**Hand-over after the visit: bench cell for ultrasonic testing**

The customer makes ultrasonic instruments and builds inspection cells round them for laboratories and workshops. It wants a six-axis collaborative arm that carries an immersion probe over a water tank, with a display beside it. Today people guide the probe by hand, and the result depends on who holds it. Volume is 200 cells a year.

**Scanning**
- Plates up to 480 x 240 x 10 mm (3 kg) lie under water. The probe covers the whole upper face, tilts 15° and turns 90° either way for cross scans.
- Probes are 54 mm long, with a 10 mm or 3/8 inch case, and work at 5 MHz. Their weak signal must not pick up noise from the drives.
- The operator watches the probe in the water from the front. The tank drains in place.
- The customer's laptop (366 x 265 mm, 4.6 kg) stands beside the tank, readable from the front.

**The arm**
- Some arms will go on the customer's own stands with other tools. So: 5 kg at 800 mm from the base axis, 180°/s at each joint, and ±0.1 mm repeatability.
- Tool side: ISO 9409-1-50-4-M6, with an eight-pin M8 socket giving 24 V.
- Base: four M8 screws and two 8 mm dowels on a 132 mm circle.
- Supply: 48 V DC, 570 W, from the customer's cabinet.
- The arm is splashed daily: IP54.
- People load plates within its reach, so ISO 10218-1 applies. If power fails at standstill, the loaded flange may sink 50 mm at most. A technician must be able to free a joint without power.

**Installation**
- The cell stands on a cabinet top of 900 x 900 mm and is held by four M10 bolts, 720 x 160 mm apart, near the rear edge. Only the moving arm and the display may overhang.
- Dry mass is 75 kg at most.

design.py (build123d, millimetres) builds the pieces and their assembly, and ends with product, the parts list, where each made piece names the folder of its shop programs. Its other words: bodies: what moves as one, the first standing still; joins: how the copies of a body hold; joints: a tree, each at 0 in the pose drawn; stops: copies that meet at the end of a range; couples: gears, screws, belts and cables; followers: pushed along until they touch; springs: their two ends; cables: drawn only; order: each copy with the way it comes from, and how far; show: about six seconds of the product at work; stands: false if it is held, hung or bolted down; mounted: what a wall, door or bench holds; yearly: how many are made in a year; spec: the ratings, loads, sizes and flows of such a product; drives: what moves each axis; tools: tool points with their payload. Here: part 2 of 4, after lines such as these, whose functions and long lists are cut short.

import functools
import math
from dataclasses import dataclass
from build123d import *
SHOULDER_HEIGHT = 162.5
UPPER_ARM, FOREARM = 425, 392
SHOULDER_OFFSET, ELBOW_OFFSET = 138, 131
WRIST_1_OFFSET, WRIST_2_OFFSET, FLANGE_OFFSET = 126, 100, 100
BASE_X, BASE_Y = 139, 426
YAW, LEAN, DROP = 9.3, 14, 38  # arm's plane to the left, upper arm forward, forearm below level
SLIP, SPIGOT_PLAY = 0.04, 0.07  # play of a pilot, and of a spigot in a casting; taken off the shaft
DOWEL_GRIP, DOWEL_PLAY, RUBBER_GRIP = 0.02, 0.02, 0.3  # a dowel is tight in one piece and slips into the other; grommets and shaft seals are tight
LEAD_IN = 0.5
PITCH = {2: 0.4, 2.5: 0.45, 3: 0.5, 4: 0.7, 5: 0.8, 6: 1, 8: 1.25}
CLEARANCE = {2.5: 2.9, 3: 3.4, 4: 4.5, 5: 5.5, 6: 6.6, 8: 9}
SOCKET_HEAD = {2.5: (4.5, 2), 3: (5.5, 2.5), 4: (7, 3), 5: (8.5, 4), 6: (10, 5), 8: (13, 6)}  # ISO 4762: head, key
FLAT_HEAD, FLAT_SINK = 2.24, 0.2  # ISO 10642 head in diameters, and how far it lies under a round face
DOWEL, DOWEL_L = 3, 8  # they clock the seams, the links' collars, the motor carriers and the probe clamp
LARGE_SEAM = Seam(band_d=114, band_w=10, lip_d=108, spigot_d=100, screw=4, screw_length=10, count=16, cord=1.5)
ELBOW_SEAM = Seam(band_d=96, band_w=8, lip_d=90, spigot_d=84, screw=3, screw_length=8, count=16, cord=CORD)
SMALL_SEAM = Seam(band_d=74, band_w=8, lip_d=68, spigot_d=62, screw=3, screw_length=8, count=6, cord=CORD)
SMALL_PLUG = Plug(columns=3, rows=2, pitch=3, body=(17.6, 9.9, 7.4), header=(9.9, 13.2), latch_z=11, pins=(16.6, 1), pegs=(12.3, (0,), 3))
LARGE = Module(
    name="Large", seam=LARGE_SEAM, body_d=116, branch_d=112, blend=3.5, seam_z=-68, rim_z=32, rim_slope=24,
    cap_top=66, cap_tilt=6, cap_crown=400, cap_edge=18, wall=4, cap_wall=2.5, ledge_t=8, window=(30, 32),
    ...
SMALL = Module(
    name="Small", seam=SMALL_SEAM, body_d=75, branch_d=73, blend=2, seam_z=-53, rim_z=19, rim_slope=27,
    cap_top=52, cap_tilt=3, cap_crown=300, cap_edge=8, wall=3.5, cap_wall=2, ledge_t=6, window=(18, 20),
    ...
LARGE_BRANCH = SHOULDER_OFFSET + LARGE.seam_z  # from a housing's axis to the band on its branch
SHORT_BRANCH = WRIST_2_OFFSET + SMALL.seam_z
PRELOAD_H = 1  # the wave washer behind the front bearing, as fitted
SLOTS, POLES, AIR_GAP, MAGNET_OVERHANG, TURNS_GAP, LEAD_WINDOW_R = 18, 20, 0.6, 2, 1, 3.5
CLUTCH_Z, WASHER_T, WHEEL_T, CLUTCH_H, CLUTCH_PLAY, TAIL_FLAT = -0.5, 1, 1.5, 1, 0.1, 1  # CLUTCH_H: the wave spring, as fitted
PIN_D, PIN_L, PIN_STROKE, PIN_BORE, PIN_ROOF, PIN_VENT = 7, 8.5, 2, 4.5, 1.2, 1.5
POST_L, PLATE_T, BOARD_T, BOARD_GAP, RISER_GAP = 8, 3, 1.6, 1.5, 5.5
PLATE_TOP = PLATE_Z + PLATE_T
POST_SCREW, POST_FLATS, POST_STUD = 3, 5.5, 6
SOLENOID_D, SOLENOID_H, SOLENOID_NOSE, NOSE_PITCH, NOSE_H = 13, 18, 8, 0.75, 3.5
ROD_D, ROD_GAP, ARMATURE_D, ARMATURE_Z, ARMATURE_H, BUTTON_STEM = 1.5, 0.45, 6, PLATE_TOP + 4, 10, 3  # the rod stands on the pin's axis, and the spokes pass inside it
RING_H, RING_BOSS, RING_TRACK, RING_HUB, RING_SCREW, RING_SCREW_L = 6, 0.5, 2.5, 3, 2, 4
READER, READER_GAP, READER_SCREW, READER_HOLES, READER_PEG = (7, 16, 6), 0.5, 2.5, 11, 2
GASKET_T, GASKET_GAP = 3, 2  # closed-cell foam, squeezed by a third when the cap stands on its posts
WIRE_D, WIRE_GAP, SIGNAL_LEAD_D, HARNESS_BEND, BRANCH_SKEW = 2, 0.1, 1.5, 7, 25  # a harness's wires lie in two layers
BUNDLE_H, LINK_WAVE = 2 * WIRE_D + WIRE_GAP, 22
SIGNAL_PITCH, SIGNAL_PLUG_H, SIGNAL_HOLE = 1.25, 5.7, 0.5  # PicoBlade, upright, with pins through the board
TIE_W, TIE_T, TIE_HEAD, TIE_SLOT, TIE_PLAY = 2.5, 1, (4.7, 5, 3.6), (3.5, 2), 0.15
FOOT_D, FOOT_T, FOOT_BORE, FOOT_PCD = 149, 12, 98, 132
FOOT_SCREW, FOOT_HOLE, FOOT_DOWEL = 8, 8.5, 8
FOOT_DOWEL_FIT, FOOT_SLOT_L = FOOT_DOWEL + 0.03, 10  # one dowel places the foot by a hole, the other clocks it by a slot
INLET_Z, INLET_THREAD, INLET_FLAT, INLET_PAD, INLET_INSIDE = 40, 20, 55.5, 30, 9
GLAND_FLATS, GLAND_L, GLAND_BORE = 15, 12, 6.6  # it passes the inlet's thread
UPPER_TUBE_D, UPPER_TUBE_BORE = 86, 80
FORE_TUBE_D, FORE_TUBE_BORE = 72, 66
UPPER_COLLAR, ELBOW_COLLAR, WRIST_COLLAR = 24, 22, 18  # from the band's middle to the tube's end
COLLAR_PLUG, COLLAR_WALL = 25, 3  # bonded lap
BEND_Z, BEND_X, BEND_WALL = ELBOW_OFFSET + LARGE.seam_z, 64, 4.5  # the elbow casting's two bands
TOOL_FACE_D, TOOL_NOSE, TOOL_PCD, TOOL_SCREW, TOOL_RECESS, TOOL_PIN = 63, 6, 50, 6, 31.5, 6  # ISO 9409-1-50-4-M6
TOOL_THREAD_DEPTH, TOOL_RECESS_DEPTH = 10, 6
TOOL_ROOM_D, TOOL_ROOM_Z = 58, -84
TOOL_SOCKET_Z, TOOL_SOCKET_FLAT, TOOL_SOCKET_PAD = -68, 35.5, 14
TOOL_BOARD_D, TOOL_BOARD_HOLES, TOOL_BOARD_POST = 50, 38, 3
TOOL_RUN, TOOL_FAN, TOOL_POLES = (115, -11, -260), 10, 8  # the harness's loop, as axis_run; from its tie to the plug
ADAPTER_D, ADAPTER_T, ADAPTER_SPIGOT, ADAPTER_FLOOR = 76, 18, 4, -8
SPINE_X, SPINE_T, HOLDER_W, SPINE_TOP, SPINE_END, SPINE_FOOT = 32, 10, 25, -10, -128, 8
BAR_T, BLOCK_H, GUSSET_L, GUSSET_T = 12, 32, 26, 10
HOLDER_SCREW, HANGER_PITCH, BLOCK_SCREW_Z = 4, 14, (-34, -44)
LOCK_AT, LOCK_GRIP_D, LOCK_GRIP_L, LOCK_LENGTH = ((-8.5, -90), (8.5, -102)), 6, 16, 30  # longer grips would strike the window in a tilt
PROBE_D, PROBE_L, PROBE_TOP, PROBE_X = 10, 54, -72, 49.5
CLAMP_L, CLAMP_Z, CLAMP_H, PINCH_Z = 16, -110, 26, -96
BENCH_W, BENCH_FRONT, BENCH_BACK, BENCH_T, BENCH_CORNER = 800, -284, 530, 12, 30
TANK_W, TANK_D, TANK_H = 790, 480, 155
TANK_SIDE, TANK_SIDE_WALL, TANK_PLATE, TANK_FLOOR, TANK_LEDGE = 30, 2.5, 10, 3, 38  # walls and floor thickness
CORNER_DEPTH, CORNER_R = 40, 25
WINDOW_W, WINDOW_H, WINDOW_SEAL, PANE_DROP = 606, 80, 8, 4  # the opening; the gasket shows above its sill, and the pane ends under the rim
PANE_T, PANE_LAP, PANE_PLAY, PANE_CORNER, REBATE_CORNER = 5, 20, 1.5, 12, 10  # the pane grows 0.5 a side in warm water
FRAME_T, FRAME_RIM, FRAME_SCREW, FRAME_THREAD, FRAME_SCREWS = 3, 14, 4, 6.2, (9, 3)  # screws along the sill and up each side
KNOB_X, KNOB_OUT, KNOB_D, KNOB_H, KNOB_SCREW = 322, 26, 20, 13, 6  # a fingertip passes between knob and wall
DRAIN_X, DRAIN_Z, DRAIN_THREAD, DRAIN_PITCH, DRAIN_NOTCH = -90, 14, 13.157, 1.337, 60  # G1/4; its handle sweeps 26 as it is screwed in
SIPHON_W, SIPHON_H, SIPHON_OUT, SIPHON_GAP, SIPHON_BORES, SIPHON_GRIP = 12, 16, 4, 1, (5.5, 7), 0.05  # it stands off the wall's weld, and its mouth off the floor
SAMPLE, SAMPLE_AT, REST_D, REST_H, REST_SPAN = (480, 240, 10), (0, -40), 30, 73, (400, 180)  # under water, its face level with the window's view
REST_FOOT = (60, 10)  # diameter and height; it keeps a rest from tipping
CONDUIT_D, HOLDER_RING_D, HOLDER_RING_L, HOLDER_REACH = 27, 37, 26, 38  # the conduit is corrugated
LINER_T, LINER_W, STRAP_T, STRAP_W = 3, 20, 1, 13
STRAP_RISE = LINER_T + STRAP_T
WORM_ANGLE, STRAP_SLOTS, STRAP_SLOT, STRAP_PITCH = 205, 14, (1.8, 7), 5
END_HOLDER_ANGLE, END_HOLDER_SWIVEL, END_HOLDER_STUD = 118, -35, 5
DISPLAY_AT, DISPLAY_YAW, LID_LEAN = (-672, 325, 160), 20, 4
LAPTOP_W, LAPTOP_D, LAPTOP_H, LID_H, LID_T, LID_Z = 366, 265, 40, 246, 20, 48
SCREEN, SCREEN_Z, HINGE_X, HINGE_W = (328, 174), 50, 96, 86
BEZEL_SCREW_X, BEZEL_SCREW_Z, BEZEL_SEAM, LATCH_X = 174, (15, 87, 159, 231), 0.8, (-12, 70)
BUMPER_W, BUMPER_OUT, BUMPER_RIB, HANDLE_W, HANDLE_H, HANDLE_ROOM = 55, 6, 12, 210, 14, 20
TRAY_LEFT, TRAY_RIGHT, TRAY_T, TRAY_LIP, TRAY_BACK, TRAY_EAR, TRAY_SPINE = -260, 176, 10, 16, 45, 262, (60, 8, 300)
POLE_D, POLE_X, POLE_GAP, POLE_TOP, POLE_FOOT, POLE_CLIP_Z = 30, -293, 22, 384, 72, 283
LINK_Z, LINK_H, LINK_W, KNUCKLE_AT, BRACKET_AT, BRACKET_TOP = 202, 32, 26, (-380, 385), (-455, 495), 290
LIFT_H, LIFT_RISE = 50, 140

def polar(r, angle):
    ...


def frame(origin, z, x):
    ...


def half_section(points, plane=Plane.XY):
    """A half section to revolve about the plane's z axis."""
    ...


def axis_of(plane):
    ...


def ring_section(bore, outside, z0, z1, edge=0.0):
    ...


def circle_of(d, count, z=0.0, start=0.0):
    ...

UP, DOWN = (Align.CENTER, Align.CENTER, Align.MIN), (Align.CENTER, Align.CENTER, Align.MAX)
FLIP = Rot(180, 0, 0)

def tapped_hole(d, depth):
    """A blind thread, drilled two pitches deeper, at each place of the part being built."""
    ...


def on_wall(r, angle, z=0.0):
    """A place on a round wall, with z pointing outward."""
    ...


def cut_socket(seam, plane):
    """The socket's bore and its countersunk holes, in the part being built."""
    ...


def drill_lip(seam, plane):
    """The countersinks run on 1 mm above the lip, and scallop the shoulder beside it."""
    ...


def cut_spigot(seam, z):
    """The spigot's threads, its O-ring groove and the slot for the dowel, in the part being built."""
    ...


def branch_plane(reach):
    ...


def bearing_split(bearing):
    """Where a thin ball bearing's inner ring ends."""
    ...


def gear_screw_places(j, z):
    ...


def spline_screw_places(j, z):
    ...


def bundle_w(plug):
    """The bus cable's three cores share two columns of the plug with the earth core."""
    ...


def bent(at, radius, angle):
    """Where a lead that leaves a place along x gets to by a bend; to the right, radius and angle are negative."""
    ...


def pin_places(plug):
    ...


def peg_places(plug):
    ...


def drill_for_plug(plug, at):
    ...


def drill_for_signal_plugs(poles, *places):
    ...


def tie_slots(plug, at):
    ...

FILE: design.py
def make_flexspline(j):
    cup, brim, mouth, skin = j.cup_d / 2, (j.gear_d - SLIP) / 2, j.spline_z + 1, 0.7
    with BuildPart() as hat:
        revolve(half_section([(cup - skin, mouth), (cup, mouth), (cup, j.brim_z), (brim, j.brim_z), (brim, j.cover_z), (j.race_d / 2, j.cover_z),
                              (j.race_d / 2, j.brim_z + skin), (cup - skin, j.brim_z + skin)]), Axis.Z)
        with Locations(*gear_screw_places(j, j.cover_z)):
            Hole(CLEARANCE[j.seam.screw] / 2)
    return hat.part


def make_circular_spline(j):
    """With the crossed roller bearing's inner ring."""
    teeth, spline, race, room = j.cup_d / 2 + 0.2, (j.spline_d - SLIP) / 2, j.race_d / 2, j.cup_d / 2 + 2
    with BuildPart() as output:
        revolve(half_section([(teeth, j.spline_z), (spline, j.spline_z, LEAD_IN), (spline, j.race_z), (race, j.race_z), (race, j.brim_z - 1),
                              (room, j.brim_z - 1), (room, j.race_z), (teeth, j.race_z)]), Axis.Z)
        with Locations(*spline_screw_places(j, j.spline_z)):
            Cylinder(j.seam.screw / 2, j.spline_w, align=UP, mode=Mode.SUBTRACT)
    return output.part


def make_wave_generator(j):
    """The oval cam in its flexible bearing, drawn round"""
    low, outside = j.spline_z + 1, j.cup_d - 1.6
    with BuildPart() as cam:
        revolve(half_section(ring_section(j.cam_bore, outside, low, j.race_z, 0.3)), Axis.Z)
        for z in (low, j.race_z - 0.8):
            revolve(half_section(ring_section(0.8 * outside, 0.93 * outside, z, z + 0.8)), Axis.Z, mode=Mode.SUBTRACT)  # the balls' track
    return cam.part


def make_stator(j):
    with BuildPart() as stator:
        revolve(half_section(ring_section(j.gap_d, j.stator_d, j.stack_z, j.stack_z + j.stack, 0.3)), Axis.Z)
        with Locations((0, 0, j.stack_z)):
            with PolarLocations(j.gap_d / 2, SLOTS):
                Box(2.4, 1.2, j.stack, align=UP, mode=Mode.SUBTRACT)  # slot mouths
    return stator.part


def make_windings(j):
    inner, outer, top = j.gap_d + 2.6, j.stator_d - 2 * j.stack_rim, j.stack_z + j.stack
    with BuildPart() as windings:
        for low, end in ((j.stack_z - j.end_turns, j.stack_z - j.end_turns), (top, top + j.end_turns)):
            revolve(half_section(ring_section(inner, outer, low, low + j.end_turns, 1)), Axis.Z)
            with Locations((0, 0, end)):
                with PolarLocations((inner + outer) / 4, SLOTS):
                    Box(outer - inner, 1, j.end_turns, mode=Mode.SUBTRACT)  # between the coils
    return windings.part


def make_rotor(j):
    outside, low, high = j.gap_d - 2 * AIR_GAP, j.stack_z - MAGNET_OVERHANG, j.stack_z + j.stack + MAGNET_OVERHANG
    with BuildPart() as rotor:
        revolve(half_section(ring_section(j.rotor_bore, outside, low, high, 0.3)), Axis.Z)
        with Locations((0, 0, low)):
            with PolarLocations(outside / 2, POLES):
                Box(4, 0.5, high - low, align=UP, mode=Mode.SUBTRACT)  # between the magnets
    return rotor.part


def make_ring(bore, outside, width, edge=0.0):
    """A washer, a spacer or a liner."""
    with BuildPart() as ring:
        revolve(half_section(ring_section(bore, outside, 0, width, edge)), Axis.Z)
    return ring.part


def seal_rebate(bearing):
    """The radius on the inner ring where a ball bearing's seals run."""
    return max(bearing_split(bearing) / 2 - 0.6, bearing[0] / 2 + 0.4)


def make_inner_ring(bearing):
    """With a rebate for a seal on each side."""
    bore, rim, rebate, width = bearing[0] / 2, bearing_split(bearing) / 2, seal_rebate(bearing), bearing[2]
    with BuildPart() as ring:
        revolve(half_section([(bore, 0, 0.2), (rebate, 0), (rebate, 0.9), (rim, 0.9), (rim, width - 0.9), (rebate, width - 0.9), (rebate, width), (bore, width, 0.2)]), Axis.Z)
    return ring.part


def make_outer_ring(bearing, flange=0.0):
    """With its two seals, a little under the faces."""
    outside, rim, width = bearing[1] / 2, bearing_split(bearing) / 2, bearing[2]
    face, lip, track = outside - 1.4, seal_rebate(bearing) + 0.1, rim + 0.25
    side = [(outside, 0, 0.3), (face, 0), (face, 0.2), (lip, 0.2), (lip, 0.8), (track, 0.8)]
    with BuildPart() as ring:
        revolve(half_section(side + [(r, width - z, *edge) for r, z, *edge in side[::-1]]), Axis.Z)
        if flange:
            revolve(half_section(ring_section(bearing[1] - 1, bearing[1] + 1.5, width - flange, width)), Axis.Z)
    return ring.part


def make_shaft_seal(j):
    """Its lip points to the grease."""
    shaft, outside, width = j.seal[0] / 2, (j.seal[1] + RUBBER_GRIP) / 2, j.seal[2]
    lip = shaft - RUBBER_GRIP / 2
    with BuildPart() as seal:
        revolve(half_section([(outside, 0), (outside, width, 0.4), (shaft + 1, width), (lip, 1), (lip, 0.5), (shaft + 0.7, 0.5), (shaft + 1.7, width - 1.2),
                              (outside - 1.2, width - 1.2), (outside - 1.2, 0)]), Axis.Z)
    return seal.part


def ring_screw_place(r):
    """On an encoder ring's hub, toward the low side of the housing's rim."""
    return on_wall(r, 180, RING_H - RING_HUB / 2)


def make_encoder_ring(j, bore):
    """A boss that bears on a ball bearing's inner ring only, the magnetic track, and the hub with its set screw."""
    r, track, hub = bore / 2, RING_BOSS + RING_TRACK, bore / 2 + RING_HUB
    with BuildPart() as ring:
        revolve(half_section([(r, 0), (r + 1, 0), (r + 1, RING_BOSS), (j.ring_d / 2, RING_BOSS), (j.ring_d / 2, track), (hub, track), (hub, RING_H, 0.3), (r, RING_H)]), Axis.Z)
        with Locations(ring_screw_place(hub)):
            Cylinder(RING_SCREW / 2, RING_HUB + 1, align=DOWN, mode=Mode.SUBTRACT)
    return ring.part


def make_clutch_spring(j):
    """Presses the friction washers on the brake wheel. The waves are drawn as a plain ring of the fitted height"""
    return make_ring(j.tail_d + 0.4, j.clutch_d, CLUTCH_H)


def preload_sizes(j):
    """It bears on the outer ring only."""
    return round(bearing_split(j.front_bearing)) + 1, j.front_bearing[1] - 0.5


def make_preload_washer(j):
    """Takes up the rotor shaft's end float. The waves are drawn as a plain ring of the fitted height"""
    return make_ring(*preload_sizes(j), PRELOAD_H)


def make_circlip(j):
    groove, _, thickness = j.circlip
    with BuildPart() as clip:
        with BuildSketch():
            with Locations((-0.4, 0)):
                Circle(j.tail_d / 2 + 2.2)
            with Locations((j.tail_d / 2 + 1.6, -2.8), (j.tail_d / 2 + 1.6, 2.8)):
                Circle(2.1)
                Circle(0.85, mode=Mode.SUBTRACT)
            Circle(groove / 2, mode=Mode.SUBTRACT)
            Rectangle(j.tail_d, 1.6, align=(Align.MIN, Align.CENTER), mode=Mode.SUBTRACT)
        extrude(amount=thickness)
    return clip.part


def make_tube_grommet(j):
    """Keeps the twisting harness off the wire tube's edges. Its slit, shut once it is in, is not drawn"""
    hole, collar = j.tube_bore / 2, j.tube_d / 2 - 0.2
    bore, seat = hole - 0.5, hole + RUBBER_GRIP / 2
    with BuildPart() as grommet:
        revolve(half_section([(bore, -4), (seat, -4, 0.3), (seat, 0), (collar, 0), (collar, 1), (bore, 1, 0.5)]), Axis.Z)
    return grommet.part


def make_reader():
    with BuildPart() as reader:
        Box(*READER, align=UP)
        chamfer(reader.edges().filter_by(Axis.Z), 0.5)
        with Locations((0, -READER_HOLES / 2), (0, READER_HOLES / 2)):
            Hole(READER_SCREW / 2)
        Cylinder((READER_PEG - SLIP) / 2, READER_PEG, align=DOWN)
    return reader.part


SOLENOID_TOP = PLATE_TOP + SOLENOID_H


def make_solenoid():
    rod, room, stem, roof = ROD_D / 2 + 0.05, ARMATURE_D / 2 + 0.1, BUTTON_STEM / 2 + 0.05, ARMATURE_Z + ARMATURE_H + PIN_STROKE
    with BuildPart() as solenoid:
        revolve(half_section([(rod, PLATE_TOP - NOSE_H), (SOLENOID_NOSE / 2, PLATE_TOP - NOSE_H, 0.4), (SOLENOID_NOSE / 2, PLATE_TOP), (SOLENOID_D / 2, PLATE_TOP),
                              (SOLENOID_D / 2, SOLENOID_TOP, LEAD_IN), (stem, SOLENOID_TOP), (stem, roof), (room, roof), (room, ARMATURE_Z), (rod, ARMATURE_Z)]), Axis.Z)
    return solenoid.part


def make_plunger():
    """Its rod holds the brake pin down. With the cap off, a finger on its button frees the joint without power."""
    rod, armature, stem, top, button = ROD_D / 2, ARMATURE_D / 2, BUTTON_STEM / 2, ARMATURE_Z + ARMATURE_H, SOLENOID_TOP + 0.5
    with BuildPart() as plunger:
        revolve(half_section([(0, 0), (rod, 0, 0.2), (rod, ARMATURE_Z), (armature, ARMATURE_Z), (armature, top), (stem, top), (stem, button),
                              (armature, button), (armature, button + 1.5, 0.4), (0, button + 1.5)]), Axis.Z)
    return plunger.part


def make_post(length):
    """Brass hexagon standoff, male to female."""
    with BuildPart() as post:
        with BuildSketch():
            RegularPolygon(POST_FLATS / 2, 6, major_radius=False)
        extrude(amount=length)
        Cylinder(POST_SCREW / 2, POST_STUD, align=DOWN)
        with Locations((0, 0, length)):
            Hole(POST_SCREW / 2, min(length - 2, 8))
    return post.part


def make_plug(plug):
    """Plug and header are drawn mated, as one piece"""
    (length, width, height), (header_l, header_w), leg = plug.body, plug.header, 0.64 * plug.pins[1]
    forward, back, below = (Align.MIN, Align.CENTER, Align.MIN), (Align.MAX, Align.CENTER, Align.MIN), 2 * BOARD_T
    with BuildPart() as pair:
        Box(length, width, height, align=forward)
        with Locations((length, 0, 0)):
            Box(header_l, header_w, height, align=back)
        if plug.latch_z:
            Box(length - header_l / 2, 3.4, plug.latch_z, align=forward)
        for k, (x, y) in enumerate(pin_places(plug)):
            top = plug.level(k // plug.columns) + leg / 2
            with Locations((x, y, top)):
                Box(leg, leg, top + below, align=DOWN)
                Box(plug.pitch * 2, leg, leg, align=(Align.MAX, Align.CENTER, Align.MAX))
        with Locations(*peg_places(plug)):
            Cylinder(plug.pegs[2] / 2 - 0.1, below, align=DOWN)
    return pair.part


def make_signal_plug(poles):
    """Plug and header are drawn mated, as one piece"""
    length = (poles - 1) * SIGNAL_PITCH + 3
    with BuildPart() as pair:
        Box(3.2, length, SIGNAL_PLUG_H - 1.5, align=UP)
        Box(2.2, length - 1.2, SIGNAL_PLUG_H, align=UP)
        with Locations((1.1, 0, 0)):
            Box(1, length / 3, SIGNAL_PLUG_H - 0.5, align=UP)  # key and catch
        with GridLocations(0, SIGNAL_PITCH, 1, poles):
            Box(0.2, 0.3, BOARD_T + 0.7, align=DOWN)
    return pair.part


def make_tie(plug):
    """Drawn tight round a harness and the board or tab that it lies on, which ends at z = 0; x runs along the harness."""
    width, height = bundle_w(plug), BUNDLE_H + BOARD_T
    with BuildPart() as tie:
        with BuildSketch(Plane.YZ):
            with Locations((0, height / 2 - BOARD_T)):
                RectangleRounded(width + 2 * TIE_T, height + 2 * TIE_T, TIE_T + TIE_PLAY)
                RectangleRounded(width, height, TIE_PLAY, mode=Mode.SUBTRACT)
        extrude(amount=TIE_W / 2, both=True)
        with Locations((0, 0, BUNDLE_H)):
            Box(*TIE_HEAD, align=UP)
    return tie.part


# ================================================================ screws and pins
def key_socket(flats, z):
    with BuildSketch(Plane.XY.offset(z)) as socket:
        RegularPolygon(flats / 2, 6, major_radius=False)
    return socket.sketch


def make_socket_screw(d, length):
    head, key = SOCKET_HEAD[d]
    with BuildPart() as screw:
        revolve(half_section([(0, -length), (d / 2, -length, 0.1 * d), (d / 2, 0), (head / 2, 0), (head / 2, d, 0.1 * d), (0, d)]), Axis.Z)
        extrude(key_socket(key, d), -0.55 * d, mode=Mode.SUBTRACT)
    return screw.part


def make_flat_screw(d, length):
    head = FLAT_HEAD * d / 2
    with BuildPart() as screw:
        revolve(half_section([(0, -length), (d / 2, -length, 0.1 * d), (d / 2, d / 2 - head), (head, 0), (0, 0)]), Axis.Z)
        extrude(key_socket({3: 2, 4: 2.5}[d], 0), -0.44 * d, mode=Mode.SUBTRACT)
    return screw.part


def make_set_screw(d, length):
    with BuildPart() as screw:
        revolve(half_section([(0, -length), (d / 2, -length, 0.12 * d), (d / 2, 0), (0, 0)]), Axis.Z)
        extrude(key_socket(0.45 * d, 0), -0.6 * d, mode=Mode.SUBTRACT)
    return screw.part


def make_dowel(d, length):
    with BuildPart() as dowel:
        revolve(half_section(ring_section(0, d, 0, length, 0.1 * d)), Axis.Z)
    return dowel.part


# ================================================================ foot, links and tool flange
FOOT_SEAM_Z = SHOULDER_HEIGHT + LARGE.seam_z


def socket_section(seam, z):
    """From the foot of the band's rebate, over the lip, to the socket's floor."""
    return [(seam.lip_d / 2, z - seam.band_w / 2), (seam.lip_d / 2, z + seam.lip_end), (seam.spigot_d / 2, z + seam.lip_end, LEAD_IN), (seam.spigot_d / 2, z + seam.socket_floor)]


def foot_section():
    shoulder = FOOT_SEAM_Z - LARGE_SEAM.band_w / 2
    return [(FOOT_BORE / 2, 0, LEAD_IN), (FOOT_D / 2, 0, LEAD_IN), (FOOT_D / 2, FOOT_T, 1), (LARGE.body_d / 2, FOOT_T, 1),
            (LARGE.body_d / 2, shoulder), *socket_section(LARGE_SEAM, FOOT_SEAM_Z), (FOOT_BORE / 2, FOOT_SEAM_Z + LARGE_SEAM.socket_floor)]


FOOT_SCREWS = circle_of(FOOT_PCD, 4, 0, 45)  # four M8 and two 8 mm dowels on a 132 circle
FOOT_DOWELS = circle_of(FOOT_PCD, 2)
INLET_AT = frame((0, INLET_FLAT, INLET_Z), (0, 1, 0), (1, 0, 0))


def make_foot():
    with BuildPart() as foot:
        revolve(half_section(foot_section()), Axis.Z)
        drill_lip(LARGE_SEAM, Plane.XY.offset(FOOT_SEAM_Z))
        with Locations(*FOOT_SCREWS):
            Hole(FOOT_HOLE / 2, FOOT_T)
        with BuildSketch():
            with Locations(FOOT_DOWELS[0]):
                Circle(FOOT_DOWEL_FIT / 2)
            with Locations(FOOT_DOWELS[1]):
                SlotOverall(FOOT_SLOT_L, FOOT_DOWEL_FIT)  # it points at the hole
        extrude(amount=FOOT_T, mode=Mode.SUBTRACT)
        chamfer(foot.edges(Select.LAST).group_by(Axis.Z)[0], LEAD_IN)
        with Locations(INLET_AT):
            Box(2 * INLET_PAD, INLET_PAD, 5, align=UP, mode=Mode.SUBTRACT)
            Hole(INLET_THREAD / 2, 10)
    return foot.part


def make_panel_socket(thread, flats, inside, outside):
    """A sealed round connector that is screwed into a wall."""
    with BuildPart() as socket:
        with BuildSketch():
            RegularPolygon(flats / 2, 6, major_radius=False)
        extrude(amount=0.25 * thread)
        Cylinder(thread / 2, inside, align=DOWN)
        Cylinder(thread / 2, outside, align=UP)
        with Locations((0, 0, outside)):
            Hole(0.36 * thread, 0.5 * outside)
    return socket.part


def make_inlet():
    """The gland at its back grips the harness, and keeps the twist away from the contacts."""
    with BuildPart() as inlet:
        add(make_panel_socket(INLET_THREAD, 24, INLET_INSIDE, 22))
        with BuildSketch(Plane.XY.offset(-INLET_INSIDE)):
            RegularPolygon(GLAND_FLATS / 2, 6, major_radius=False)
            Circle(GLAND_BORE / 2, mode=Mode.SUBTRACT)
        extrude(amount=-GLAND_L)
    return inlet.part


def collar_section(seam, length, tube_d, tube_bore):
    """A seam's spigot, a cone down to the tube, and a plug that is bonded into the tube."""
    spigot, plug, end = (seam.spigot_d - SPIGOT_PLAY) / 2, tube_bore / 2 - 0.1, length + COLLAR_PLUG
    widest, bore, hollow = max(seam.lip_d, tube_d + 2) / 2, tube_bore / 2 - COLLAR_WALL, seam.hollow_d / 2
    outside = [(spigot, seam.spigot_end, LEAD_IN), (spigot, seam.lip_end), (widest, seam.lip_end), (widest, seam.lip_end + 4), (tube_d / 2 + 0.5, length), (plug, length), (plug, end, 1)]
    return outside + [(bore, end, LEAD_IN), (bore, length), (hollow, seam.lip_end + 2), (hollow, seam.spigot_end, LEAD_IN)]


UPPER_COLLAR_SIZES = (LARGE_SEAM, UPPER_COLLAR, UPPER_TUBE_D, UPPER_TUBE_BORE)
ELBOW_COLLAR_SIZES = (ELBOW_SEAM, ELBOW_COLLAR, FORE_TUBE_D, FORE_TUBE_BORE)
WRIST_COLLAR_SIZES = (SMALL_SEAM, WRIST_COLLAR, FORE_TUBE_D, FORE_TUBE_BORE)
WRIST_COLLAR_TURN = 180  # from its slot to its dowel: the first wrist joint faces the other way than the elbow
UPPER_TUBE_SIZES = (UPPER_TUBE_BORE, UPPER_TUBE_D, 0, UPPER_ARM - 2 * (LARGE_BRANCH + UPPER_COLLAR))
FORE_TUBE_SIZES = (FORE_TUBE_BORE, FORE_TUBE_D, 0, FOREARM - BEND_X - ELBOW_COLLAR - SHORT_BRANCH - WRIST_COLLAR)


def link_dowel_place(tube_end, tube_d, turn=0, depth=0.0):
    """In the middle of the bonded lap. The dowels of a link lie in one line, and set its two joints' axes parallel"""
    return on_wall(tube_d / 2 - depth, turn, tube_end + COLLAR_PLUG / 2)


def make_collar(seam, length, tube_d, tube_bore, turn=0):
    with BuildPart() as collar:
        revolve(half_section(collar_section(seam, length, tube_d, tube_bore)), Axis.Z)
        cut_spigot(seam, 0)
        with Locations(link_dowel_place(length, tube_d, turn)):
            Hole((DOWEL + DOWEL_PLAY) / 2, DOWEL_L)
    return collar.part


def tube_dowel_places(outside, end):
    return [link_dowel_place(z, outside) for z in (0, end - COLLAR_PLUG)]


def make_link_tube(bore, outside, start, end):
    with BuildPart() as tube:
        revolve(half_section(ring_section(bore, outside, start, end, 0.3)), Axis.Z)
        with Locations(*tube_dowel_places(outside, end)):
            Hole((DOWEL - DOWEL_GRIP) / 2, DOWEL_L)
    return tube.part


BEND_ENDS = ((LARGE_SEAM, Plane.XY.offset(BEND_Z)), (ELBOW_SEAM, branch_plane(BEND_X)))


@functools.cache
def elbow_bend(hollow=False):
    """Circles on a quarter ellipse, narrowing from the joint's barrel to the forearm's band. The wall thickens toward both sockets and in the crook."""
    across, up, steps = BEND_X - ELBOW_SEAM.band_w / 2, BEND_Z - LARGE_SEAM.band_w / 2, 8
    with BuildPart() as bend:
        for k in range(steps + 1):
            c, s = polar(1, 90 * k / steps)
            d = LARGE.body_d + (ELBOW_SEAM.band_d - LARGE.body_d) * s * s
            crook = (d - (LARGE_SEAM.spigot_d * c * c + ELBOW_SEAM.spigot_d * s * s - 4)) / 2 * hollow
            back = (BEND_WALL + (crook - BEND_WALL) * (c * c - s * s) ** 4) * hollow
            with BuildSketch(Plane((across * (1 - c), 0, up * (1 - s)), x_dir=(c, 0, s), z_dir=(s, 0, -c))):
                with Locations(((back - crook) / 2, 0)):
                    Circle((d - back - crook) / 2)
        loft()
    return bend.part


def make_elbow():
    with BuildPart() as elbow:
        add(elbow_bend())
        add(elbow_bend(hollow=True), mode=Mode.SUBTRACT)
        for seam, plane in BEND_ENDS:
            root = -seam.band_w / 2
            revolve(half_section(ring_section(seam.spigot_d - 4, seam.lip_d, root, seam.lip_end), plane), axis_of(plane))
            cut_socket(seam, plane)
    return elbow.part


def tool_flange_section():
    face, body = -FLANGE_OFFSET, SMALL.body_d / 2
    return [(0, face + TOOL_RECESS_DEPTH), (TOOL_RECESS / 2, face + TOOL_RECESS_DEPTH), (TOOL_RECESS / 2, face, LEAD_IN), (TOOL_FACE_D / 2, face, LEAD_IN),
            (TOOL_FACE_D / 2, face + TOOL_NOSE), (body, face + TOOL_NOSE, 1.5), (body, SMALL.seam_z - SMALL_SEAM.band_w / 2), *socket_section(SMALL_SEAM, SMALL.seam_z),
            (TOOL_ROOM_D / 2, SMALL.seam_z + SMALL_SEAM.socket_floor), (TOOL_ROOM_D / 2, TOOL_ROOM_Z), (0, TOOL_ROOM_Z)]


TOOL_SCREWS = circle_of(TOOL_PCD, 4, 0, 45)
TOOL_PIN_AT = Pos(0, TOOL_PCD / 2)
TOOL_SOCKET_AT = frame((-TOOL_SOCKET_FLAT, 0, TOOL_SOCKET_Z), (-1, 0, 0), (0, 1, 0))
TOOL_BOARD_SCREWS = circle_of(TOOL_BOARD_HOLES, 2, 0, 90 + 22.5)
TOOL_LOOP_AT = Rot(0, 0, TOOL_RUN[0]) * Pos(HARNESS_BEND, 0)
TOOL_TIE_AT = bent(TOOL_LOOP_AT, *TOOL_RUN[1:]) * Pos(TIE_W / 2, 0)
TOOL_PLUG_AT, TOOL_SIGNAL_AT = TOOL_TIE_AT * Pos(TIE_W / 2 + TOOL_FAN, 0), Pos(-18, 0)


def make_tool_flange():
    with BuildPart() as flange:
        revolve(half_section(tool_flange_section()), Axis.Z)
        drill_lip(SMALL_SEAM, Plane.XY.offset(SMALL.seam_z))
        with Locations((0, 0, -FLANGE_OFFSET)):
            with Locations(*TOOL_SCREWS):
                Cylinder(TOOL_SCREW / 2, TOOL_THREAD_DEPTH, align=UP, mode=Mode.SUBTRACT)
                Cylinder((TOOL_SCREW - PITCH[TOOL_SCREW]) / 2, TOOL_THREAD_DEPTH + 2, align=UP, mode=Mode.SUBTRACT)
            with Locations(TOOL_PIN_AT):
                Cylinder(TOOL_PIN / 2 + 0.01, TOOL_RECESS_DEPTH + 1, align=UP, mode=Mode.SUBTRACT)
        with Locations(TOOL_SOCKET_AT):
            Box(3 * TOOL_SOCKET_PAD, TOOL_SOCKET_PAD, 5, align=UP, mode=Mode.SUBTRACT)
            Hole(8 / 2, 10)  # M8 x 0.5 for the tool socket
        with Locations(*[Pos(0, 0, TOOL_ROOM_Z) * place for place in TOOL_BOARD_SCREWS]):
            Cylinder(POST_SCREW / 2, 5, align=DOWN, mode=Mode.SUBTRACT)
            Cylinder((POST_SCREW - PITCH[POST_SCREW]) / 2, 6, align=DOWN, mode=Mode.SUBTRACT)
    return flange.part


def make_tool_board():
    with BuildPart() as board:
        Cylinder(TOOL_BOARD_D / 2, BOARD_T, align=UP)
        with Locations(*TOOL_BOARD_SCREWS):
            Hole(3.2 / 2)
        extrude(tie_slots(SMALL_PLUG, TOOL_TIE_AT), BOARD_T, mode=Mode.SUBTRACT)
        drill_for_plug(SMALL_PLUG, TOOL_PLUG_AT)
        drill_for_signal_plugs(TOOL_POLES, TOOL_SIGNAL_AT)
    return board.part


# ================================================================ probe holder; z = 0 is the flange's face, the spine stands at +x
BAR_X, SPINE_BACK = SPINE_X - BAR_T, SPINE_X + SPINE_T
BLOCK_Z = -ADAPTER_T - BLOCK_H
HANGER_SCREWS = [Pos(SPINE_X - BAR_T / 2, side * HANGER_PITCH / 2) for side in (-1, 1)]
GUSSET_SCREW = Pos(BAR_X - 10, 0)
HANGER_THREAD = 10
CLAMP_DOWELS, CLAMP_DOWEL_DEPTH = [(-y, z) for y, z in LOCK_AT], 5  # across from the lock screws
END_HOLDER_AT = Rot(0, 0, END_HOLDER_ANGLE) * frame((ADAPTER_D / 2, 0, -ADAPTER_T / 2), (1, 0, 0), (0, 0, -1))


def along_x(x, y, z):
    return frame((x, y, z), (1, 0, 0), (0, 1, 0))


def adapter_section():
    spigot = (TOOL_RECESS - SLIP) / 2
    return [(0, -ADAPTER_T), (ADAPTER_D / 2, -ADAPTER_T, 1), (ADAPTER_D / 2, 0, LEAD_IN), (spigot, 0), (spigot, ADAPTER_SPIGOT, LEAD_IN), (0, ADAPTER_SPIGOT)]


def make_adapter():
    with BuildPart() as adapter:
        revolve(half_section(adapter_section()), Axis.Z)
        with Locations(*[Pos(0, 0, -ADAPTER_T) * place * FLIP for place in TOOL_SCREWS]):
            CounterBoreHole(CLEARANCE[TOOL_SCREW] / 2, 5.5, ADAPTER_T + ADAPTER_FLOOR)
        with Locations(*[Pos(0, 0, ADAPTER_SPIGOT) * place for place in (*HANGER_SCREWS, GUSSET_SCREW)]):
            CounterBoreHole(CLEARANCE[HOLDER_SCREW] / 2, 4, ADAPTER_SPIGOT - ADAPTER_FLOOR + 2)
        with Locations(TOOL_PIN_AT):
            Hole((TOOL_PIN - DOWEL_GRIP) / 2)
        with Locations(END_HOLDER_AT):
            tapped_hole(END_HOLDER_STUD, 8)
        with Locations((SPINE_X, 0, SPINE_TOP)):
            Box(ADAPTER_D, ADAPTER_D, ADAPTER_T, align=(Align.MIN, Align.CENTER, Align.MAX), mode=Mode.SUBTRACT)  # the spine's seat
    return adapter.part


def make_corner_block():
    with BuildPart() as block:
        with Locations((BAR_X, 0, BLOCK_Z)):
            Box(BAR_T, HOLDER_W, BLOCK_H, align=(Align.MIN, Align.CENTER, Align.MIN))
        with Locations(*[Pos(0, 0, -ADAPTER_T) * place for place in HANGER_SCREWS]):
            tapped_hole(HOLDER_SCREW, HANGER_THREAD)
        with Locations(*[along_x(SPINE_X, 0, z) for z in BLOCK_SCREW_Z]):
            Hole(HOLDER_SCREW / 2)
    return block.part


def gusset_outline():
    return [(BAR_X, -ADAPTER_T), (BAR_X - GUSSET_L, -ADAPTER_T), (BAR_X - GUSSET_L, -ADAPTER_T - 3), (BAR_X - 3, BLOCK_Z), (BAR_X, BLOCK_Z)]


def make_gusset():
    with BuildPart() as gusset:
        with BuildSketch(Plane.XZ):
            Polygon(*gusset_outline(), align=None)
        extrude(amount=GUSSET_T / 2, both=True)
        with Locations(Pos(0, 0, -ADAPTER_T) * GUSSET_SCREW):
            tapped_hole(HOLDER_SCREW, HANGER_THREAD)
    return gusset.part


def make_spine():
    with BuildPart() as spine:
        with Locations((SPINE_BACK, 0, SPINE_END)):
            Box(SPINE_T, HOLDER_W, SPINE_TOP - SPINE_END, align=(Align.MAX, Align.CENTER, Align.MIN))
            Box(SPINE_T + BAR_T, HOLDER_W, SPINE_FOOT, align=(Align.MAX, Align.CENTER, Align.MIN))
        with Locations(*[along_x(SPINE_BACK, 0, z) for z in BLOCK_SCREW_Z]):
            CounterSinkHole(CLEARANCE[HOLDER_SCREW] / 2, FLAT_HEAD * HOLDER_SCREW / 2, SPINE_T, 90)
        with Locations(*[along_x(SPINE_BACK, y, z) for y, z in LOCK_AT]):
            Hole(CLEARANCE[HOLDER_SCREW] / 2, SPINE_T)
        with Locations(*[along_x(SPINE_BACK, y, z) for y, z in CLAMP_DOWELS]):
            Hole((DOWEL + DOWEL_PLAY) / 2, SPINE_T)
    return spine.part


BAR_ENDS = (SPINE_END + SPINE_FOOT + 0.2, BLOCK_Z - 0.2)


def make_bar():
    with BuildPart() as bar:
        with Locations((BAR_X, 0, BAR_ENDS[0])):
            Box(BAR_T, HOLDER_W, BAR_ENDS[1] - BAR_ENDS[0], align=(Align.MIN, Align.CENTER, Align.MIN))
        with Locations(*[along_x(SPINE_X, y, z) for y, z in LOCK_AT]):
            Hole(CLEARANCE[HOLDER_SCREW] / 2)
    return bar.part


def make_probe_clamp():
    """For probes with a 10 mm or 3/8 inch case; two dowels keep its angle on the spine."""
    with BuildPart() as clamp:
        with Locations((SPINE_BACK, 0, CLAMP_Z)):
            Box(CLAMP_L, HOLDER_W, CLAMP_H, align=(Align.MIN, Align.CENTER, Align.MIN))
        with Locations((PROBE_X, 0, CLAMP_Z)):
            Hole(PROBE_D / 2 + 0.05)
        with Locations(*[along_x(SPINE_BACK, y, z) for y, z in LOCK_AT]):
            Hole(HOLDER_SCREW / 2)
        with Locations(*[along_x(SPINE_BACK, y, z) for y, z in CLAMP_DOWELS]):
            Hole((DOWEL - DOWEL_GRIP) / 2)
        with Locations(along_x(SPINE_BACK + CLAMP_L, 0, PINCH_Z)):
            Hole(3 / 2, SPINE_BACK + CLAMP_L - PROBE_X)
    return clamp.part


def make_probe():
    with BuildPart() as probe:
        revolve(half_section([(0, 0.5 - PROBE_L), (PROBE_D / 2 - 1.5, 0.5 - PROBE_L), (PROBE_D / 2 - 1.5, -PROBE_L), (PROBE_D / 2, -PROBE_L, LEAD_IN),
                              (PROBE_D / 2, 0, LEAD_IN), (3, 0), (3, 6, LEAD_IN), (0, 6)]), Axis.Z)
    return probe.part


def make_thumb_screw(d, length, grip_d, grip_l, flutes=0):
    with BuildPart() as screw:
        revolve(half_section([(0, -length), (d / 2, -length, 0.1 * d), (d / 2, 0), (grip_d / 2, 0), (grip_d / 2, grip_l, 0.12 * grip_d), (0, grip_l)]), Axis.Z)
        if flutes:
            with PolarLocations(0.55 * grip_d, flutes):
                Cylinder(0.1 * grip_d, grip_l, align=UP, mode=Mode.SUBTRACT)
    return screw.part


# ================================================================ bench plate and tank; the tank's z = 0 is the bench's top
TANK_INSIDE = TANK_W - 2 * TANK_SIDE
TANK_TOP = TANK_FLOOR + TANK_H
KNOBS = [Pos(x, y * (TANK_D / 2 + KNOB_OUT)) for y in (-1, 1) for x in (-KNOB_X, KNOB_X)]

BENCH_BOLTS = [Pos(x * (BENCH_W / 2 - 40), y) for x in (-1, 1) for y in (TANK_D / 2 + 90, BENCH_BACK - 40)]  # to the cabinet
FOOT_AT = Pos(BASE_X, BASE_Y, BENCH_T)
MOUNT_SCREW, MOUNT_THREAD = 5, 6.2  # the display's pole, in blind holes of the rear wall
MOUNT_SCREWS = [(POLE_X + x, TANK_TOP - down) for x in (-24, 24) for down in (20, 58)]


def bench_outline():
    with BuildSketch() as outline:
        with Locations((0, (BENCH_FRONT + BENCH_BACK) / 2)):
            RectangleRounded(BENCH_W, BENCH_BACK - BENCH_FRONT, BENCH_CORNER)
        with Locations(*BENCH_BOLTS):
            Circle(11 / 2, mode=Mode.SUBTRACT)
    return outline.sketch


def make_bench():
    with BuildPart() as bench:
        extrude(bench_outline(), BENCH_T)
        with Locations(*[FOOT_AT * place for place in FOOT_SCREWS]):
            Hole(FOOT_SCREW / 2)
        with Locations(*[FOOT_AT * place for place in FOOT_DOWELS]):
            Hole((FOOT_DOWEL - DOWEL_GRIP) / 2)
        with Locations(*KNOBS):
            Hole(KNOB_SCREW / 2)
    return bench.part


def tank_floor_outline():
    with BuildSketch() as outline:
        RectangleRounded(TANK_W, TANK_D + 2 * TANK_LEDGE, CORNER_R)
        with Locations(*KNOBS):
            Circle(CLEARANCE[KNOB_SCREW] / 2, mode=Mode.SUBTRACT)
        with Locations((DRAIN_X, TANK_D / 2)):
            RectangleRounded(DRAIN_NOTCH, 2 * TANK_LEDGE, 5, align=(Align.CENTER, Align.MIN), mode=Mode.SUBTRACT)
    return outline.sketch


def make_tank_floor():
    with BuildPart() as floor:
        extrude(tank_floor_outline(), TANK_FLOOR)
    return floor.part


def tank_wall_outline(window):
    with BuildSketch() as outline:
        Rectangle(TANK_INSIDE, TANK_H, align=(Align.CENTER, Align.MIN))
        if window:
            with Locations((0, TANK_H)):
                Rectangle(WINDOW_W, WINDOW_H, align=(Align.CENTER, Align.MAX), mode=Mode.SUBTRACT)
    return outline.sketch


SILL, PANE_TOP, REBATE_DEPTH = TANK_H - WINDOW_H, TANK_H - PANE_DROP, PANE_T + GASKET_GAP


def round_opening(beside, below, top, corner):
    """The window's opening, grown at the sides and the sill, with round lower corners."""
    with BuildSketch() as outline:
        with Locations((0, SILL - below)):
            Rectangle(WINDOW_W + 2 * beside, top - SILL + below, align=(Align.CENTER, Align.MIN))
        fillet(outline.vertices().group_by(Axis.Y)[0], corner)
    return outline.sketch


def frame_screw_places(z):
    x, low = WINDOW_W / 2 + PANE_LAP + PANE_PLAY + FRAME_RIM / 2, SILL - PANE_LAP - FRAME_RIM / 2
    across, up = FRAME_SCREWS
    sill = [(x * (2 * k / (across - 1) - 1), low) for k in range(across)]
    sides = [(side * x, low + k * (PANE_TOP - FRAME_RIM / 2 - low) / (up - 1)) for side in (-1, 1) for k in range(1, up)]
    return [Pos(*at, z) for at in sill + sides]


def make_tank_front():
    """z = 0 is the wet side: there the pane lies in a rebate, and the water presses it on its gasket."""
    with BuildPart() as wall:
        extrude(tank_wall_outline(True), TANK_PLATE)
        extrude(round_opening(PANE_LAP + PANE_PLAY, PANE_LAP, TANK_H, REBATE_CORNER), REBATE_DEPTH, mode=Mode.SUBTRACT)
        with Locations(*[place * FLIP for place in frame_screw_places(0)]):
            tapped_hole(FRAME_SCREW, FRAME_THREAD)
    return wall.part


def make_tank_back():
    with BuildPart() as wall:
        extrude(tank_wall_outline(False), TANK_PLATE)
        with Locations((DRAIN_X, DRAIN_Z - TANK_FLOOR)):
            Hole(DRAIN_THREAD / 2)
        with Locations(*[Pos(x, z - TANK_FLOOR) * FLIP for x, z in MOUNT_SCREWS]):
            tapped_hole(MOUNT_SCREW, MOUNT_THREAD)
    return wall.part


TANK_SIDE_L = TANK_D - 2 * CORNER_DEPTH


def make_tank_side():
    with BuildPart() as side:
        with BuildSketch():
            Rectangle(TANK_SIDE, TANK_H)
            Rectangle(TANK_SIDE - 2 * TANK_SIDE_WALL, TANK_H - 2 * TANK_SIDE_WALL, mode=Mode.SUBTRACT)
        extrude(amount=TANK_SIDE_L / 2, both=True)
    return side.part


def corner_outline():
    with BuildSketch() as outline:
        Rectangle(TANK_SIDE, CORNER_DEPTH, align=(Align.MIN, Align.MIN))
        fillet(outline.vertices().group_by(Axis.X)[-1].sort_by(Axis.Y)[-1], CORNER_R)
    return outline.sketch


def make_tank_corner():
    with BuildPart() as corner:
        extrude(corner_outline(), TANK_H / 2, both=True)
    return corner.part


def window_outline():
    return round_opening(PANE_LAP, PANE_LAP, PANE_TOP, PANE_CORNER)


def make_window():
    with BuildPart() as window:
        extrude(window_outline(), PANE_T)
    return window.part


def window_seal_outline():
    with BuildSketch() as outline:
        add(window_outline())
        add(round_opening(0, -WINDOW_SEAL, TANK_H, 1), mode=Mode.SUBTRACT)
    return outline.sketch


def make_window_seal():
    """One piece along the sill and up both sides, squeezed by a third when the frame lies on the wall."""
    with BuildPart() as seal:
        extrude(window_seal_outline(), GASKET_T)
    return seal.part


def window_frame_outline():
    with BuildSketch() as outline:
        add(round_opening(PANE_LAP + PANE_PLAY + FRAME_RIM, PANE_LAP + FRAME_RIM, PANE_TOP, FRAME_RIM / 2))
        add(round_opening(0, -WINDOW_SEAL, TANK_H, 1), mode=Mode.SUBTRACT)
        with Locations(*frame_screw_places(0)):
            Circle(CLEARANCE[FRAME_SCREW] / 2, mode=Mode.SUBTRACT)
    return outline.sketch


def make_window_frame():
    with BuildPart() as window_frame:
        extrude(window_frame_outline(), FRAME_T)
    return window_frame.part


def make_drain_valve():
    """Body, ball and handle are drawn as one piece"""
    with BuildPart() as valve:
        Cylinder(DRAIN_THREAD / 2, 9, align=DOWN)
        with BuildSketch():
            RegularPolygon(17 / 2, 6, major_radius=False)
        extrude(amount=32)
        with Locations(frame((0, 8, 14), (0, 1, 0), (1, 0, 0))):
            Cylinder(4, 8, align=UP)
            with Locations((0, 0, 8)):
                Box(26, 6, 6, align=UP)  # the handle, shut
        with Locations((0, 0, -9), (0, 0, 32)):
            Hole(4, 12)
    return valve.part


def make_siphon():
    """Drawn in the valve's place: pressed into its bore from the wet side, it reaches down to the floor."""
    low, back, thread_end, tip = TANK_FLOOR + SIPHON_GAP - DRAIN_Z, -TANK_PLATE - SIPHON_OUT, -9, -1
    neck, plug, (across, down) = SIPHON_W / 2 - 0.5, 4 + SIPHON_GRIP / 2, SIPHON_BORES
    with BuildPart() as siphon:
        with Locations((0, low, back)):
            Box(SIPHON_W, SIPHON_H, SIPHON_W, align=(Align.CENTER, Align.MIN, Align.MAX))
        revolve(half_section([(0, back), (neck, back), (neck, thread_end), (plug, thread_end), (plug, tip, 0.3), (0, tip)]), Axis.Z)
        with Locations((0, 0, tip)):
            Cylinder(across / 2, tip - back + SIPHON_W / 2, align=DOWN, mode=Mode.SUBTRACT)
        with Locations(frame((0, low, back - SIPHON_W / 2), (0, 1, 0), (1, 0, 0))):
            Cylinder(down / 2, SIPHON_H - 3, align=UP, mode=Mode.SUBTRACT)
    return siphon.part


def make_sample():
    with BuildPart() as sample:
        Box(*SAMPLE, align=UP)
    return sample.part


def make_rest():
    with BuildPart() as rest:
        foot, step = REST_FOOT[0] / 2, REST_FOOT[1]
        revolve(half_section([(0, 0), (foot, 0, 1), (foot, step, 1), (REST_D / 2, step), (REST_D / 2, REST_H, 1), (0, REST_H)]), Axis.Z)
    return rest.part


# ================================================================ conduit clamps; z runs along the link, the holder stands at +x
def make_strap(tube_d):
    """A worm-drive band; the worm lies opposite the holder."""
    outside = tube_d / 2 + STRAP_RISE
    with BuildPart() as strap:
        revolve(half_section(ring_section(tube_d + 2 * LINER_T, 2 * outside, -STRAP_W / 2, STRAP_W / 2)), Axis.Z)
        step = math.degrees(STRAP_PITCH / outside)
        with PolarLocations(outside, STRAP_SLOTS, WORM_ANGLE - (STRAP_SLOTS + 3) * step, STRAP_SLOTS * step):
            Box(3 * STRAP_T, *STRAP_SLOT, mode=Mode.SUBTRACT)  # the slots that the worm runs in
        with Locations(Rot(0, 0, WORM_ANGLE) * frame((outside + 3.6, 0, 0), (0, 1, 0), (1, 0, 0))):
            Cylinder(4.2, 18)
            Box(4, 10, 16, align=(Align.MAX, Align.CENTER, Align.CENTER))
        with BuildSketch(Plane(Rot(0, 0, WORM_ANGLE) * frame((outside + 3.6, 9, 0), (0, 1, 0), (1, 0, 0)))):
            RegularPolygon(7 / 2, 6, major_radius=False)
        extrude(amount=7)
    return strap.part


def make_conduit_holder(height, stud=0.0):
    """A ring round the conduit on a swivel post; z points away from what it stands on, x runs along the conduit."""
    with BuildPart() as holder:
        Cone(11, 14, height - CONDUIT_D / 2, align=UP)
        with Locations(along_x(0, 0, height)):
            Cylinder(HOLDER_RING_D / 2, HOLDER_RING_L)
            with Locations((0, HOLDER_RING_D / 2, 0)):
                Box(12, 12, HOLDER_RING_L / 2)  # the latch
            with Locations((4.5, HOLDER_RING_D / 2 + 8, 0)):
                Box(3, 8, HOLDER_RING_L / 2)  # its thumb tab
            with PolarLocations(HOLDER_RING_D / 2, 2):
                Cylinder(3.5, HOLDER_RING_L - 6)  # the hinges of the ring's halves
            Hole(CONDUIT_D / 2 + 0.5)
        if stud:
            Cylinder(stud / 2, 7, align=DOWN)
    return holder.part


# ================================================================ display and its arm: bought, and set once by hand
DISPLAY = Pos(*DISPLAY_AT) * Rot(0, 0, DISPLAY_YAW)
LID = Pos(0, 0, LID_Z) * Rot(90 - LID_LEAN, 0, 0)
POLE_AT = (POLE_X, TANK_D / 2 + POLE_GAP)
HEAD_AT = (DISPLAY * Pos(0, TRAY_BACK + TRAY_SPINE[1] + 20, 0)).position
HEAD_Z = BRACKET_TOP - LIFT_H / 2 + LIFT_RISE


def make_laptop_base():
    with BuildPart() as base:
        with BuildSketch():
            with Locations((0, 15 - LAPTOP_D / 2)):
                RectangleRounded(LAPTOP_W, LAPTOP_D, 16)
        extrude(amount=LAPTOP_H)
        chamfer(base.faces().sort_by(Axis.Z)[-1].edges(), 4)
        with Locations((0, -95, LAPTOP_H)):
            Box(290, 112, 6, mode=Mode.SUBTRACT)  # the keyboard's well
            with GridLocations(19, 18, 15, 6):
                Box(16, 15, 3, align=DOWN)
        with Locations((0, -195, LAPTOP_H)):
            Box(95, 55, 3, mode=Mode.SUBTRACT)  # touch pad
        with Locations((0, 15 - LAPTOP_D, LAPTOP_H / 2)):
            Box(LAPTOP_W - 2 * BUMPER_W, 2 * BUMPER_OUT, LAPTOP_H, mode=Mode.SUBTRACT)  # between the corner bumpers
            with GridLocations(LAPTOP_W - BUMPER_W - BUMPER_RIB, 0, 2, 1), GridLocations(BUMPER_RIB, 0, 3, 1):
                Box(3, 3, LAPTOP_H, mode=Mode.SUBTRACT)  # between the bumpers' ribs
            Box(HANDLE_W - 2 * HANDLE_H, 2 * HANDLE_ROOM, 2 * HANDLE_H, mode=Mode.SUBTRACT)  # room for the fingers
        with BuildSketch(Plane.XZ.offset(LAPTOP_D - 15)):
            with Locations((0, LAPTOP_H / 2)):
                SlotOverall(HANDLE_W, HANDLE_H)  # the carrying handle, pushed in
        extrude(amount=-1.5 * BUMPER_OUT)
        with Locations(*[along_x(side * HINGE_X, 0, LID_Z) for side in (-1, 1)]):
            Cylinder(13, HINGE_W)
    return base.part


def make_laptop_lid():
    with BuildPart() as lid:
        with BuildSketch():
            Rectangle(LAPTOP_W, LID_H, align=(Align.CENTER, Align.MIN))
        extrude(amount=LID_T / 2, both=True)
        chamfer(lid.edges().filter_by(Axis.Z), 9)
        chamfer(lid.faces().filter_by(Plane.XY).edges(), 2)
        with Locations((0, SCREEN_Z + SCREEN[1] / 2, LID_T / 2)):
            Box(SCREEN[0] + 2, SCREEN[1] + 2, 4, align=DOWN, mode=Mode.SUBTRACT)
        with BuildSketch(Plane.XY.offset(LID_T / 4)) as seam:
            Rectangle(LAPTOP_W, LID_H, align=(Align.CENTER, Align.MIN))
            chamfer(seam.vertices(), 9)
            offset(amount=-BEZEL_SEAM, mode=Mode.SUBTRACT)  # between bezel and shell
        extrude(amount=BEZEL_SEAM, mode=Mode.SUBTRACT)
        with Locations(*[along_x(side * HINGE_X, 0, 0) for side in (-1, 1)]):
            Cylinder(13, HINGE_W + 1, mode=Mode.SUBTRACT)
        with BuildSketch():
            with Locations(*[(x, LID_H) for x in LATCH_X]):
                Trapezoid(34, 14, 65, align=(Align.CENTER, Align.MIN))  # latches
            with Locations((sum(LATCH_X) / 2, LID_H)):
                Rectangle(LATCH_X[1] - LATCH_X[0], 5, align=(Align.CENTER, Align.MIN))  # the slide that works them
        extrude(amount=6, both=True)
        with Locations(*[(side * BEZEL_SCREW_X, z, LID_T / 2) for side in (-1, 1) for z in BEZEL_SCREW_Z]):
            Cylinder(3.5, 2, align=DOWN, mode=Mode.SUBTRACT)
            with Locations((0, 0, -2)):
                Cylinder(2.75, 1.5, align=UP)  # the bezel's screws
    return lid.part


def make_screen():
    with BuildPart() as screen:
        with Locations((0, SCREEN_Z + SCREEN[1] / 2, LID_T / 2 - 4)):
            Box(*SCREEN, 2, align=UP)
    return screen.part


def make_tray():
    front = 15 - LAPTOP_D - 6
    with BuildPart() as tray:
        with BuildSketch():
            Polygon((TRAY_LEFT, front), (TRAY_RIGHT, front), (TRAY_RIGHT, -100), (TRAY_EAR, -40), (TRAY_EAR, TRAY_BACK), (TRAY_LEFT, TRAY_BACK), align=None)
        extrude(amount=-TRAY_T)
        with Locations((TRAY_LEFT, front, 0)):
            Box(TRAY_RIGHT - TRAY_LEFT, 5, TRAY_LIP, align=(Align.MIN,) * 3)
        with Locations((TRAY_EAR, TRAY_BACK, 0)):
            Box(65, 80, TRAY_LIP + 4, align=(Align.MAX, Align.MAX, Align.MIN))  # side stop
        with Locations((0, front + 20, -TRAY_T)):
            Cone(20, 26, 14, align=DOWN)  # the width setting's knob
        with Locations((0, TRAY_BACK, -TRAY_T)):
            Box(*TRAY_SPINE, align=(Align.CENTER, Align.MIN, Align.MIN))
        with Locations((0, TRAY_BACK + TRAY_SPINE[1] + 20, HEAD_Z - DISPLAY_AT[2])):
            Cylinder(20, 30, align=UP)  # the head's swivel
            Box(20, 22, 30, align=(Align.CENTER, Align.MAX, Align.MIN))
    return tray.part


def make_pole():
    rim = BENCH_T + TANK_TOP
    with BuildPart() as pole:
        with Locations((*POLE_AT, rim - 6)):
            Box(POLE_FOOT, 2 * POLE_GAP, 6, align=UP)
            Cone(POLE_GAP, POLE_D / 2, 18, align=UP)
            Cylinder(POLE_D / 2, POLE_TOP - rim + 6, align=UP)
        with Locations((POLE_X, TANK_D / 2, rim)):
            Box(POLE_FOOT, 5, 70, align=(Align.CENTER, Align.MIN, Align.MAX))
        with Locations(*[frame((x, TANK_D / 2, BENCH_T + z), (0, 1, 0), (1, 0, 0)) for x, z in MOUNT_SCREWS]):
            Hole(CLEARANCE[MOUNT_SCREW] / 2, 6)
        with Locations((*POLE_AT, POLE_CLIP_Z)):
            Cylinder(POLE_D / 2 + 2, 16)  # cable clip
            Box(32, 16, 14, align=(Align.MAX, Align.CENTER, Align.CENTER))
    return pole.part


def link_plane(start, end, z):
    """x runs from one upright pivot to the next."""
    return Plane((start[0], start[1], z), x_dir=(end[0] - start[0], end[1] - start[1], 0), z_dir=(0, 0, 1))


def make_first_link():
    span = math.dist(POLE_AT, KNUCKLE_AT)
    with BuildPart(link_plane(POLE_AT, KNUCKLE_AT, LINK_Z)) as link:
        Cylinder(POLE_D / 2 + 5, LINK_H + 4, align=UP)
        Box(span, LINK_W, LINK_H - 4, align=(Align.MIN, Align.CENTER, Align.MIN))
        with Locations(along_x(-POLE_D / 2 - 12, 0, LINK_H / 2)):
            Cylinder(13, 20)  # the collar's knob
        with Locations((span, 0, 0)):
            Cylinder(20, LINK_H / 2, align=UP)
            with Locations((0, 0, LINK_H / 2)):
                Cylinder(21, LINK_H, align=UP, mode=Mode.SUBTRACT)
        Hole(POLE_D / 2)
    return link.part


def make_second_link():
    span = math.dist(KNUCKLE_AT, BRACKET_AT)
    with BuildPart(link_plane(KNUCKLE_AT, BRACKET_AT, LINK_Z + LINK_H / 2)) as link:
        Cylinder(20, LINK_H - 2, align=UP)
        fillet(link.edges().sort_by(Axis.Z)[-1], 10)
        Box(span, LINK_W, LINK_H / 2 + 4, align=(Align.MIN, Align.CENTER, Align.MIN))
        with Locations((span, 0, -LINK_H / 2 + 4)):
            Cylinder(15, BRACKET_TOP - LINK_Z - 4, align=UP)
    return link.part


def make_lifting_arm():
    span, plane = math.dist(BRACKET_AT, (HEAD_AT.X, HEAD_AT.Y)), link_plane(BRACKET_AT, (HEAD_AT.X, HEAD_AT.Y), BRACKET_TOP)
    top = HEAD_Z - BRACKET_TOP
    with BuildPart() as arm:
        with BuildSketch(Plane(plane.origin, x_dir=plane.x_dir, z_dir=-plane.y_dir)):
            Polygon((5, 0), (5, -LIFT_H), (25, -LIFT_H), (span - 10, top - LIFT_H + 15), (span + 6, top - LIFT_H + 15), (span + 6, top), (span - 50, top), (25, 0), align=None)
            with Locations((24, -12), (24, 12 - LIFT_H)):
                Circle(4, mode=Mode.SUBTRACT)  # the parallelogram's pivots
        extrude(amount=LINK_W / 2, both=True)
        with Locations(plane.location):
            Hole(15.1)
    return arm.part


# ================================================================ where everything stands
J1 = FOOT_AT * Pos(0, 0, SHOULDER_HEIGHT) * Rot(0, 0, 180 - YAW)
J2 = J1 * frame((SHOULDER_OFFSET, 0, 0), (1, 0, 0), (0, 0, 1)) * Rot(0, 0, -LEAN)
J3 = J2 * Pos(UPPER_ARM, 0, 0) * Rot(0, 0, 180)
ELBOW_TURN = 90 - DROP + LEAN
ELBOW = J3 * Pos(0, 0, -ELBOW_OFFSET) * Rot(0, 0, ELBOW_TURN)
J4 = ELBOW * frame((FOREARM, 0, 0), (0, 0, -1), (-1, 0, 0))
J5 = J4 * Rot(0, 0, -DROP) * frame((0, 0, -WRIST_1_OFFSET), (1, 0, 0), (0, 0, 1))
J6 = J5 * frame((0, 0, -WRIST_2_OFFSET), (0, -1, 0), (0, 0, 1))
TOOL = J6 * Rot(0, 0, YAW - 90)
HOLDER = TOOL * Pos(0, 0, -FLANGE_OFFSET)
TANK = Pos(0, 0, BENCH_T)
UPRIGHT = Rot(90, 0, 0)


def branch(at, reach):
    return at * branch_plane(reach).location
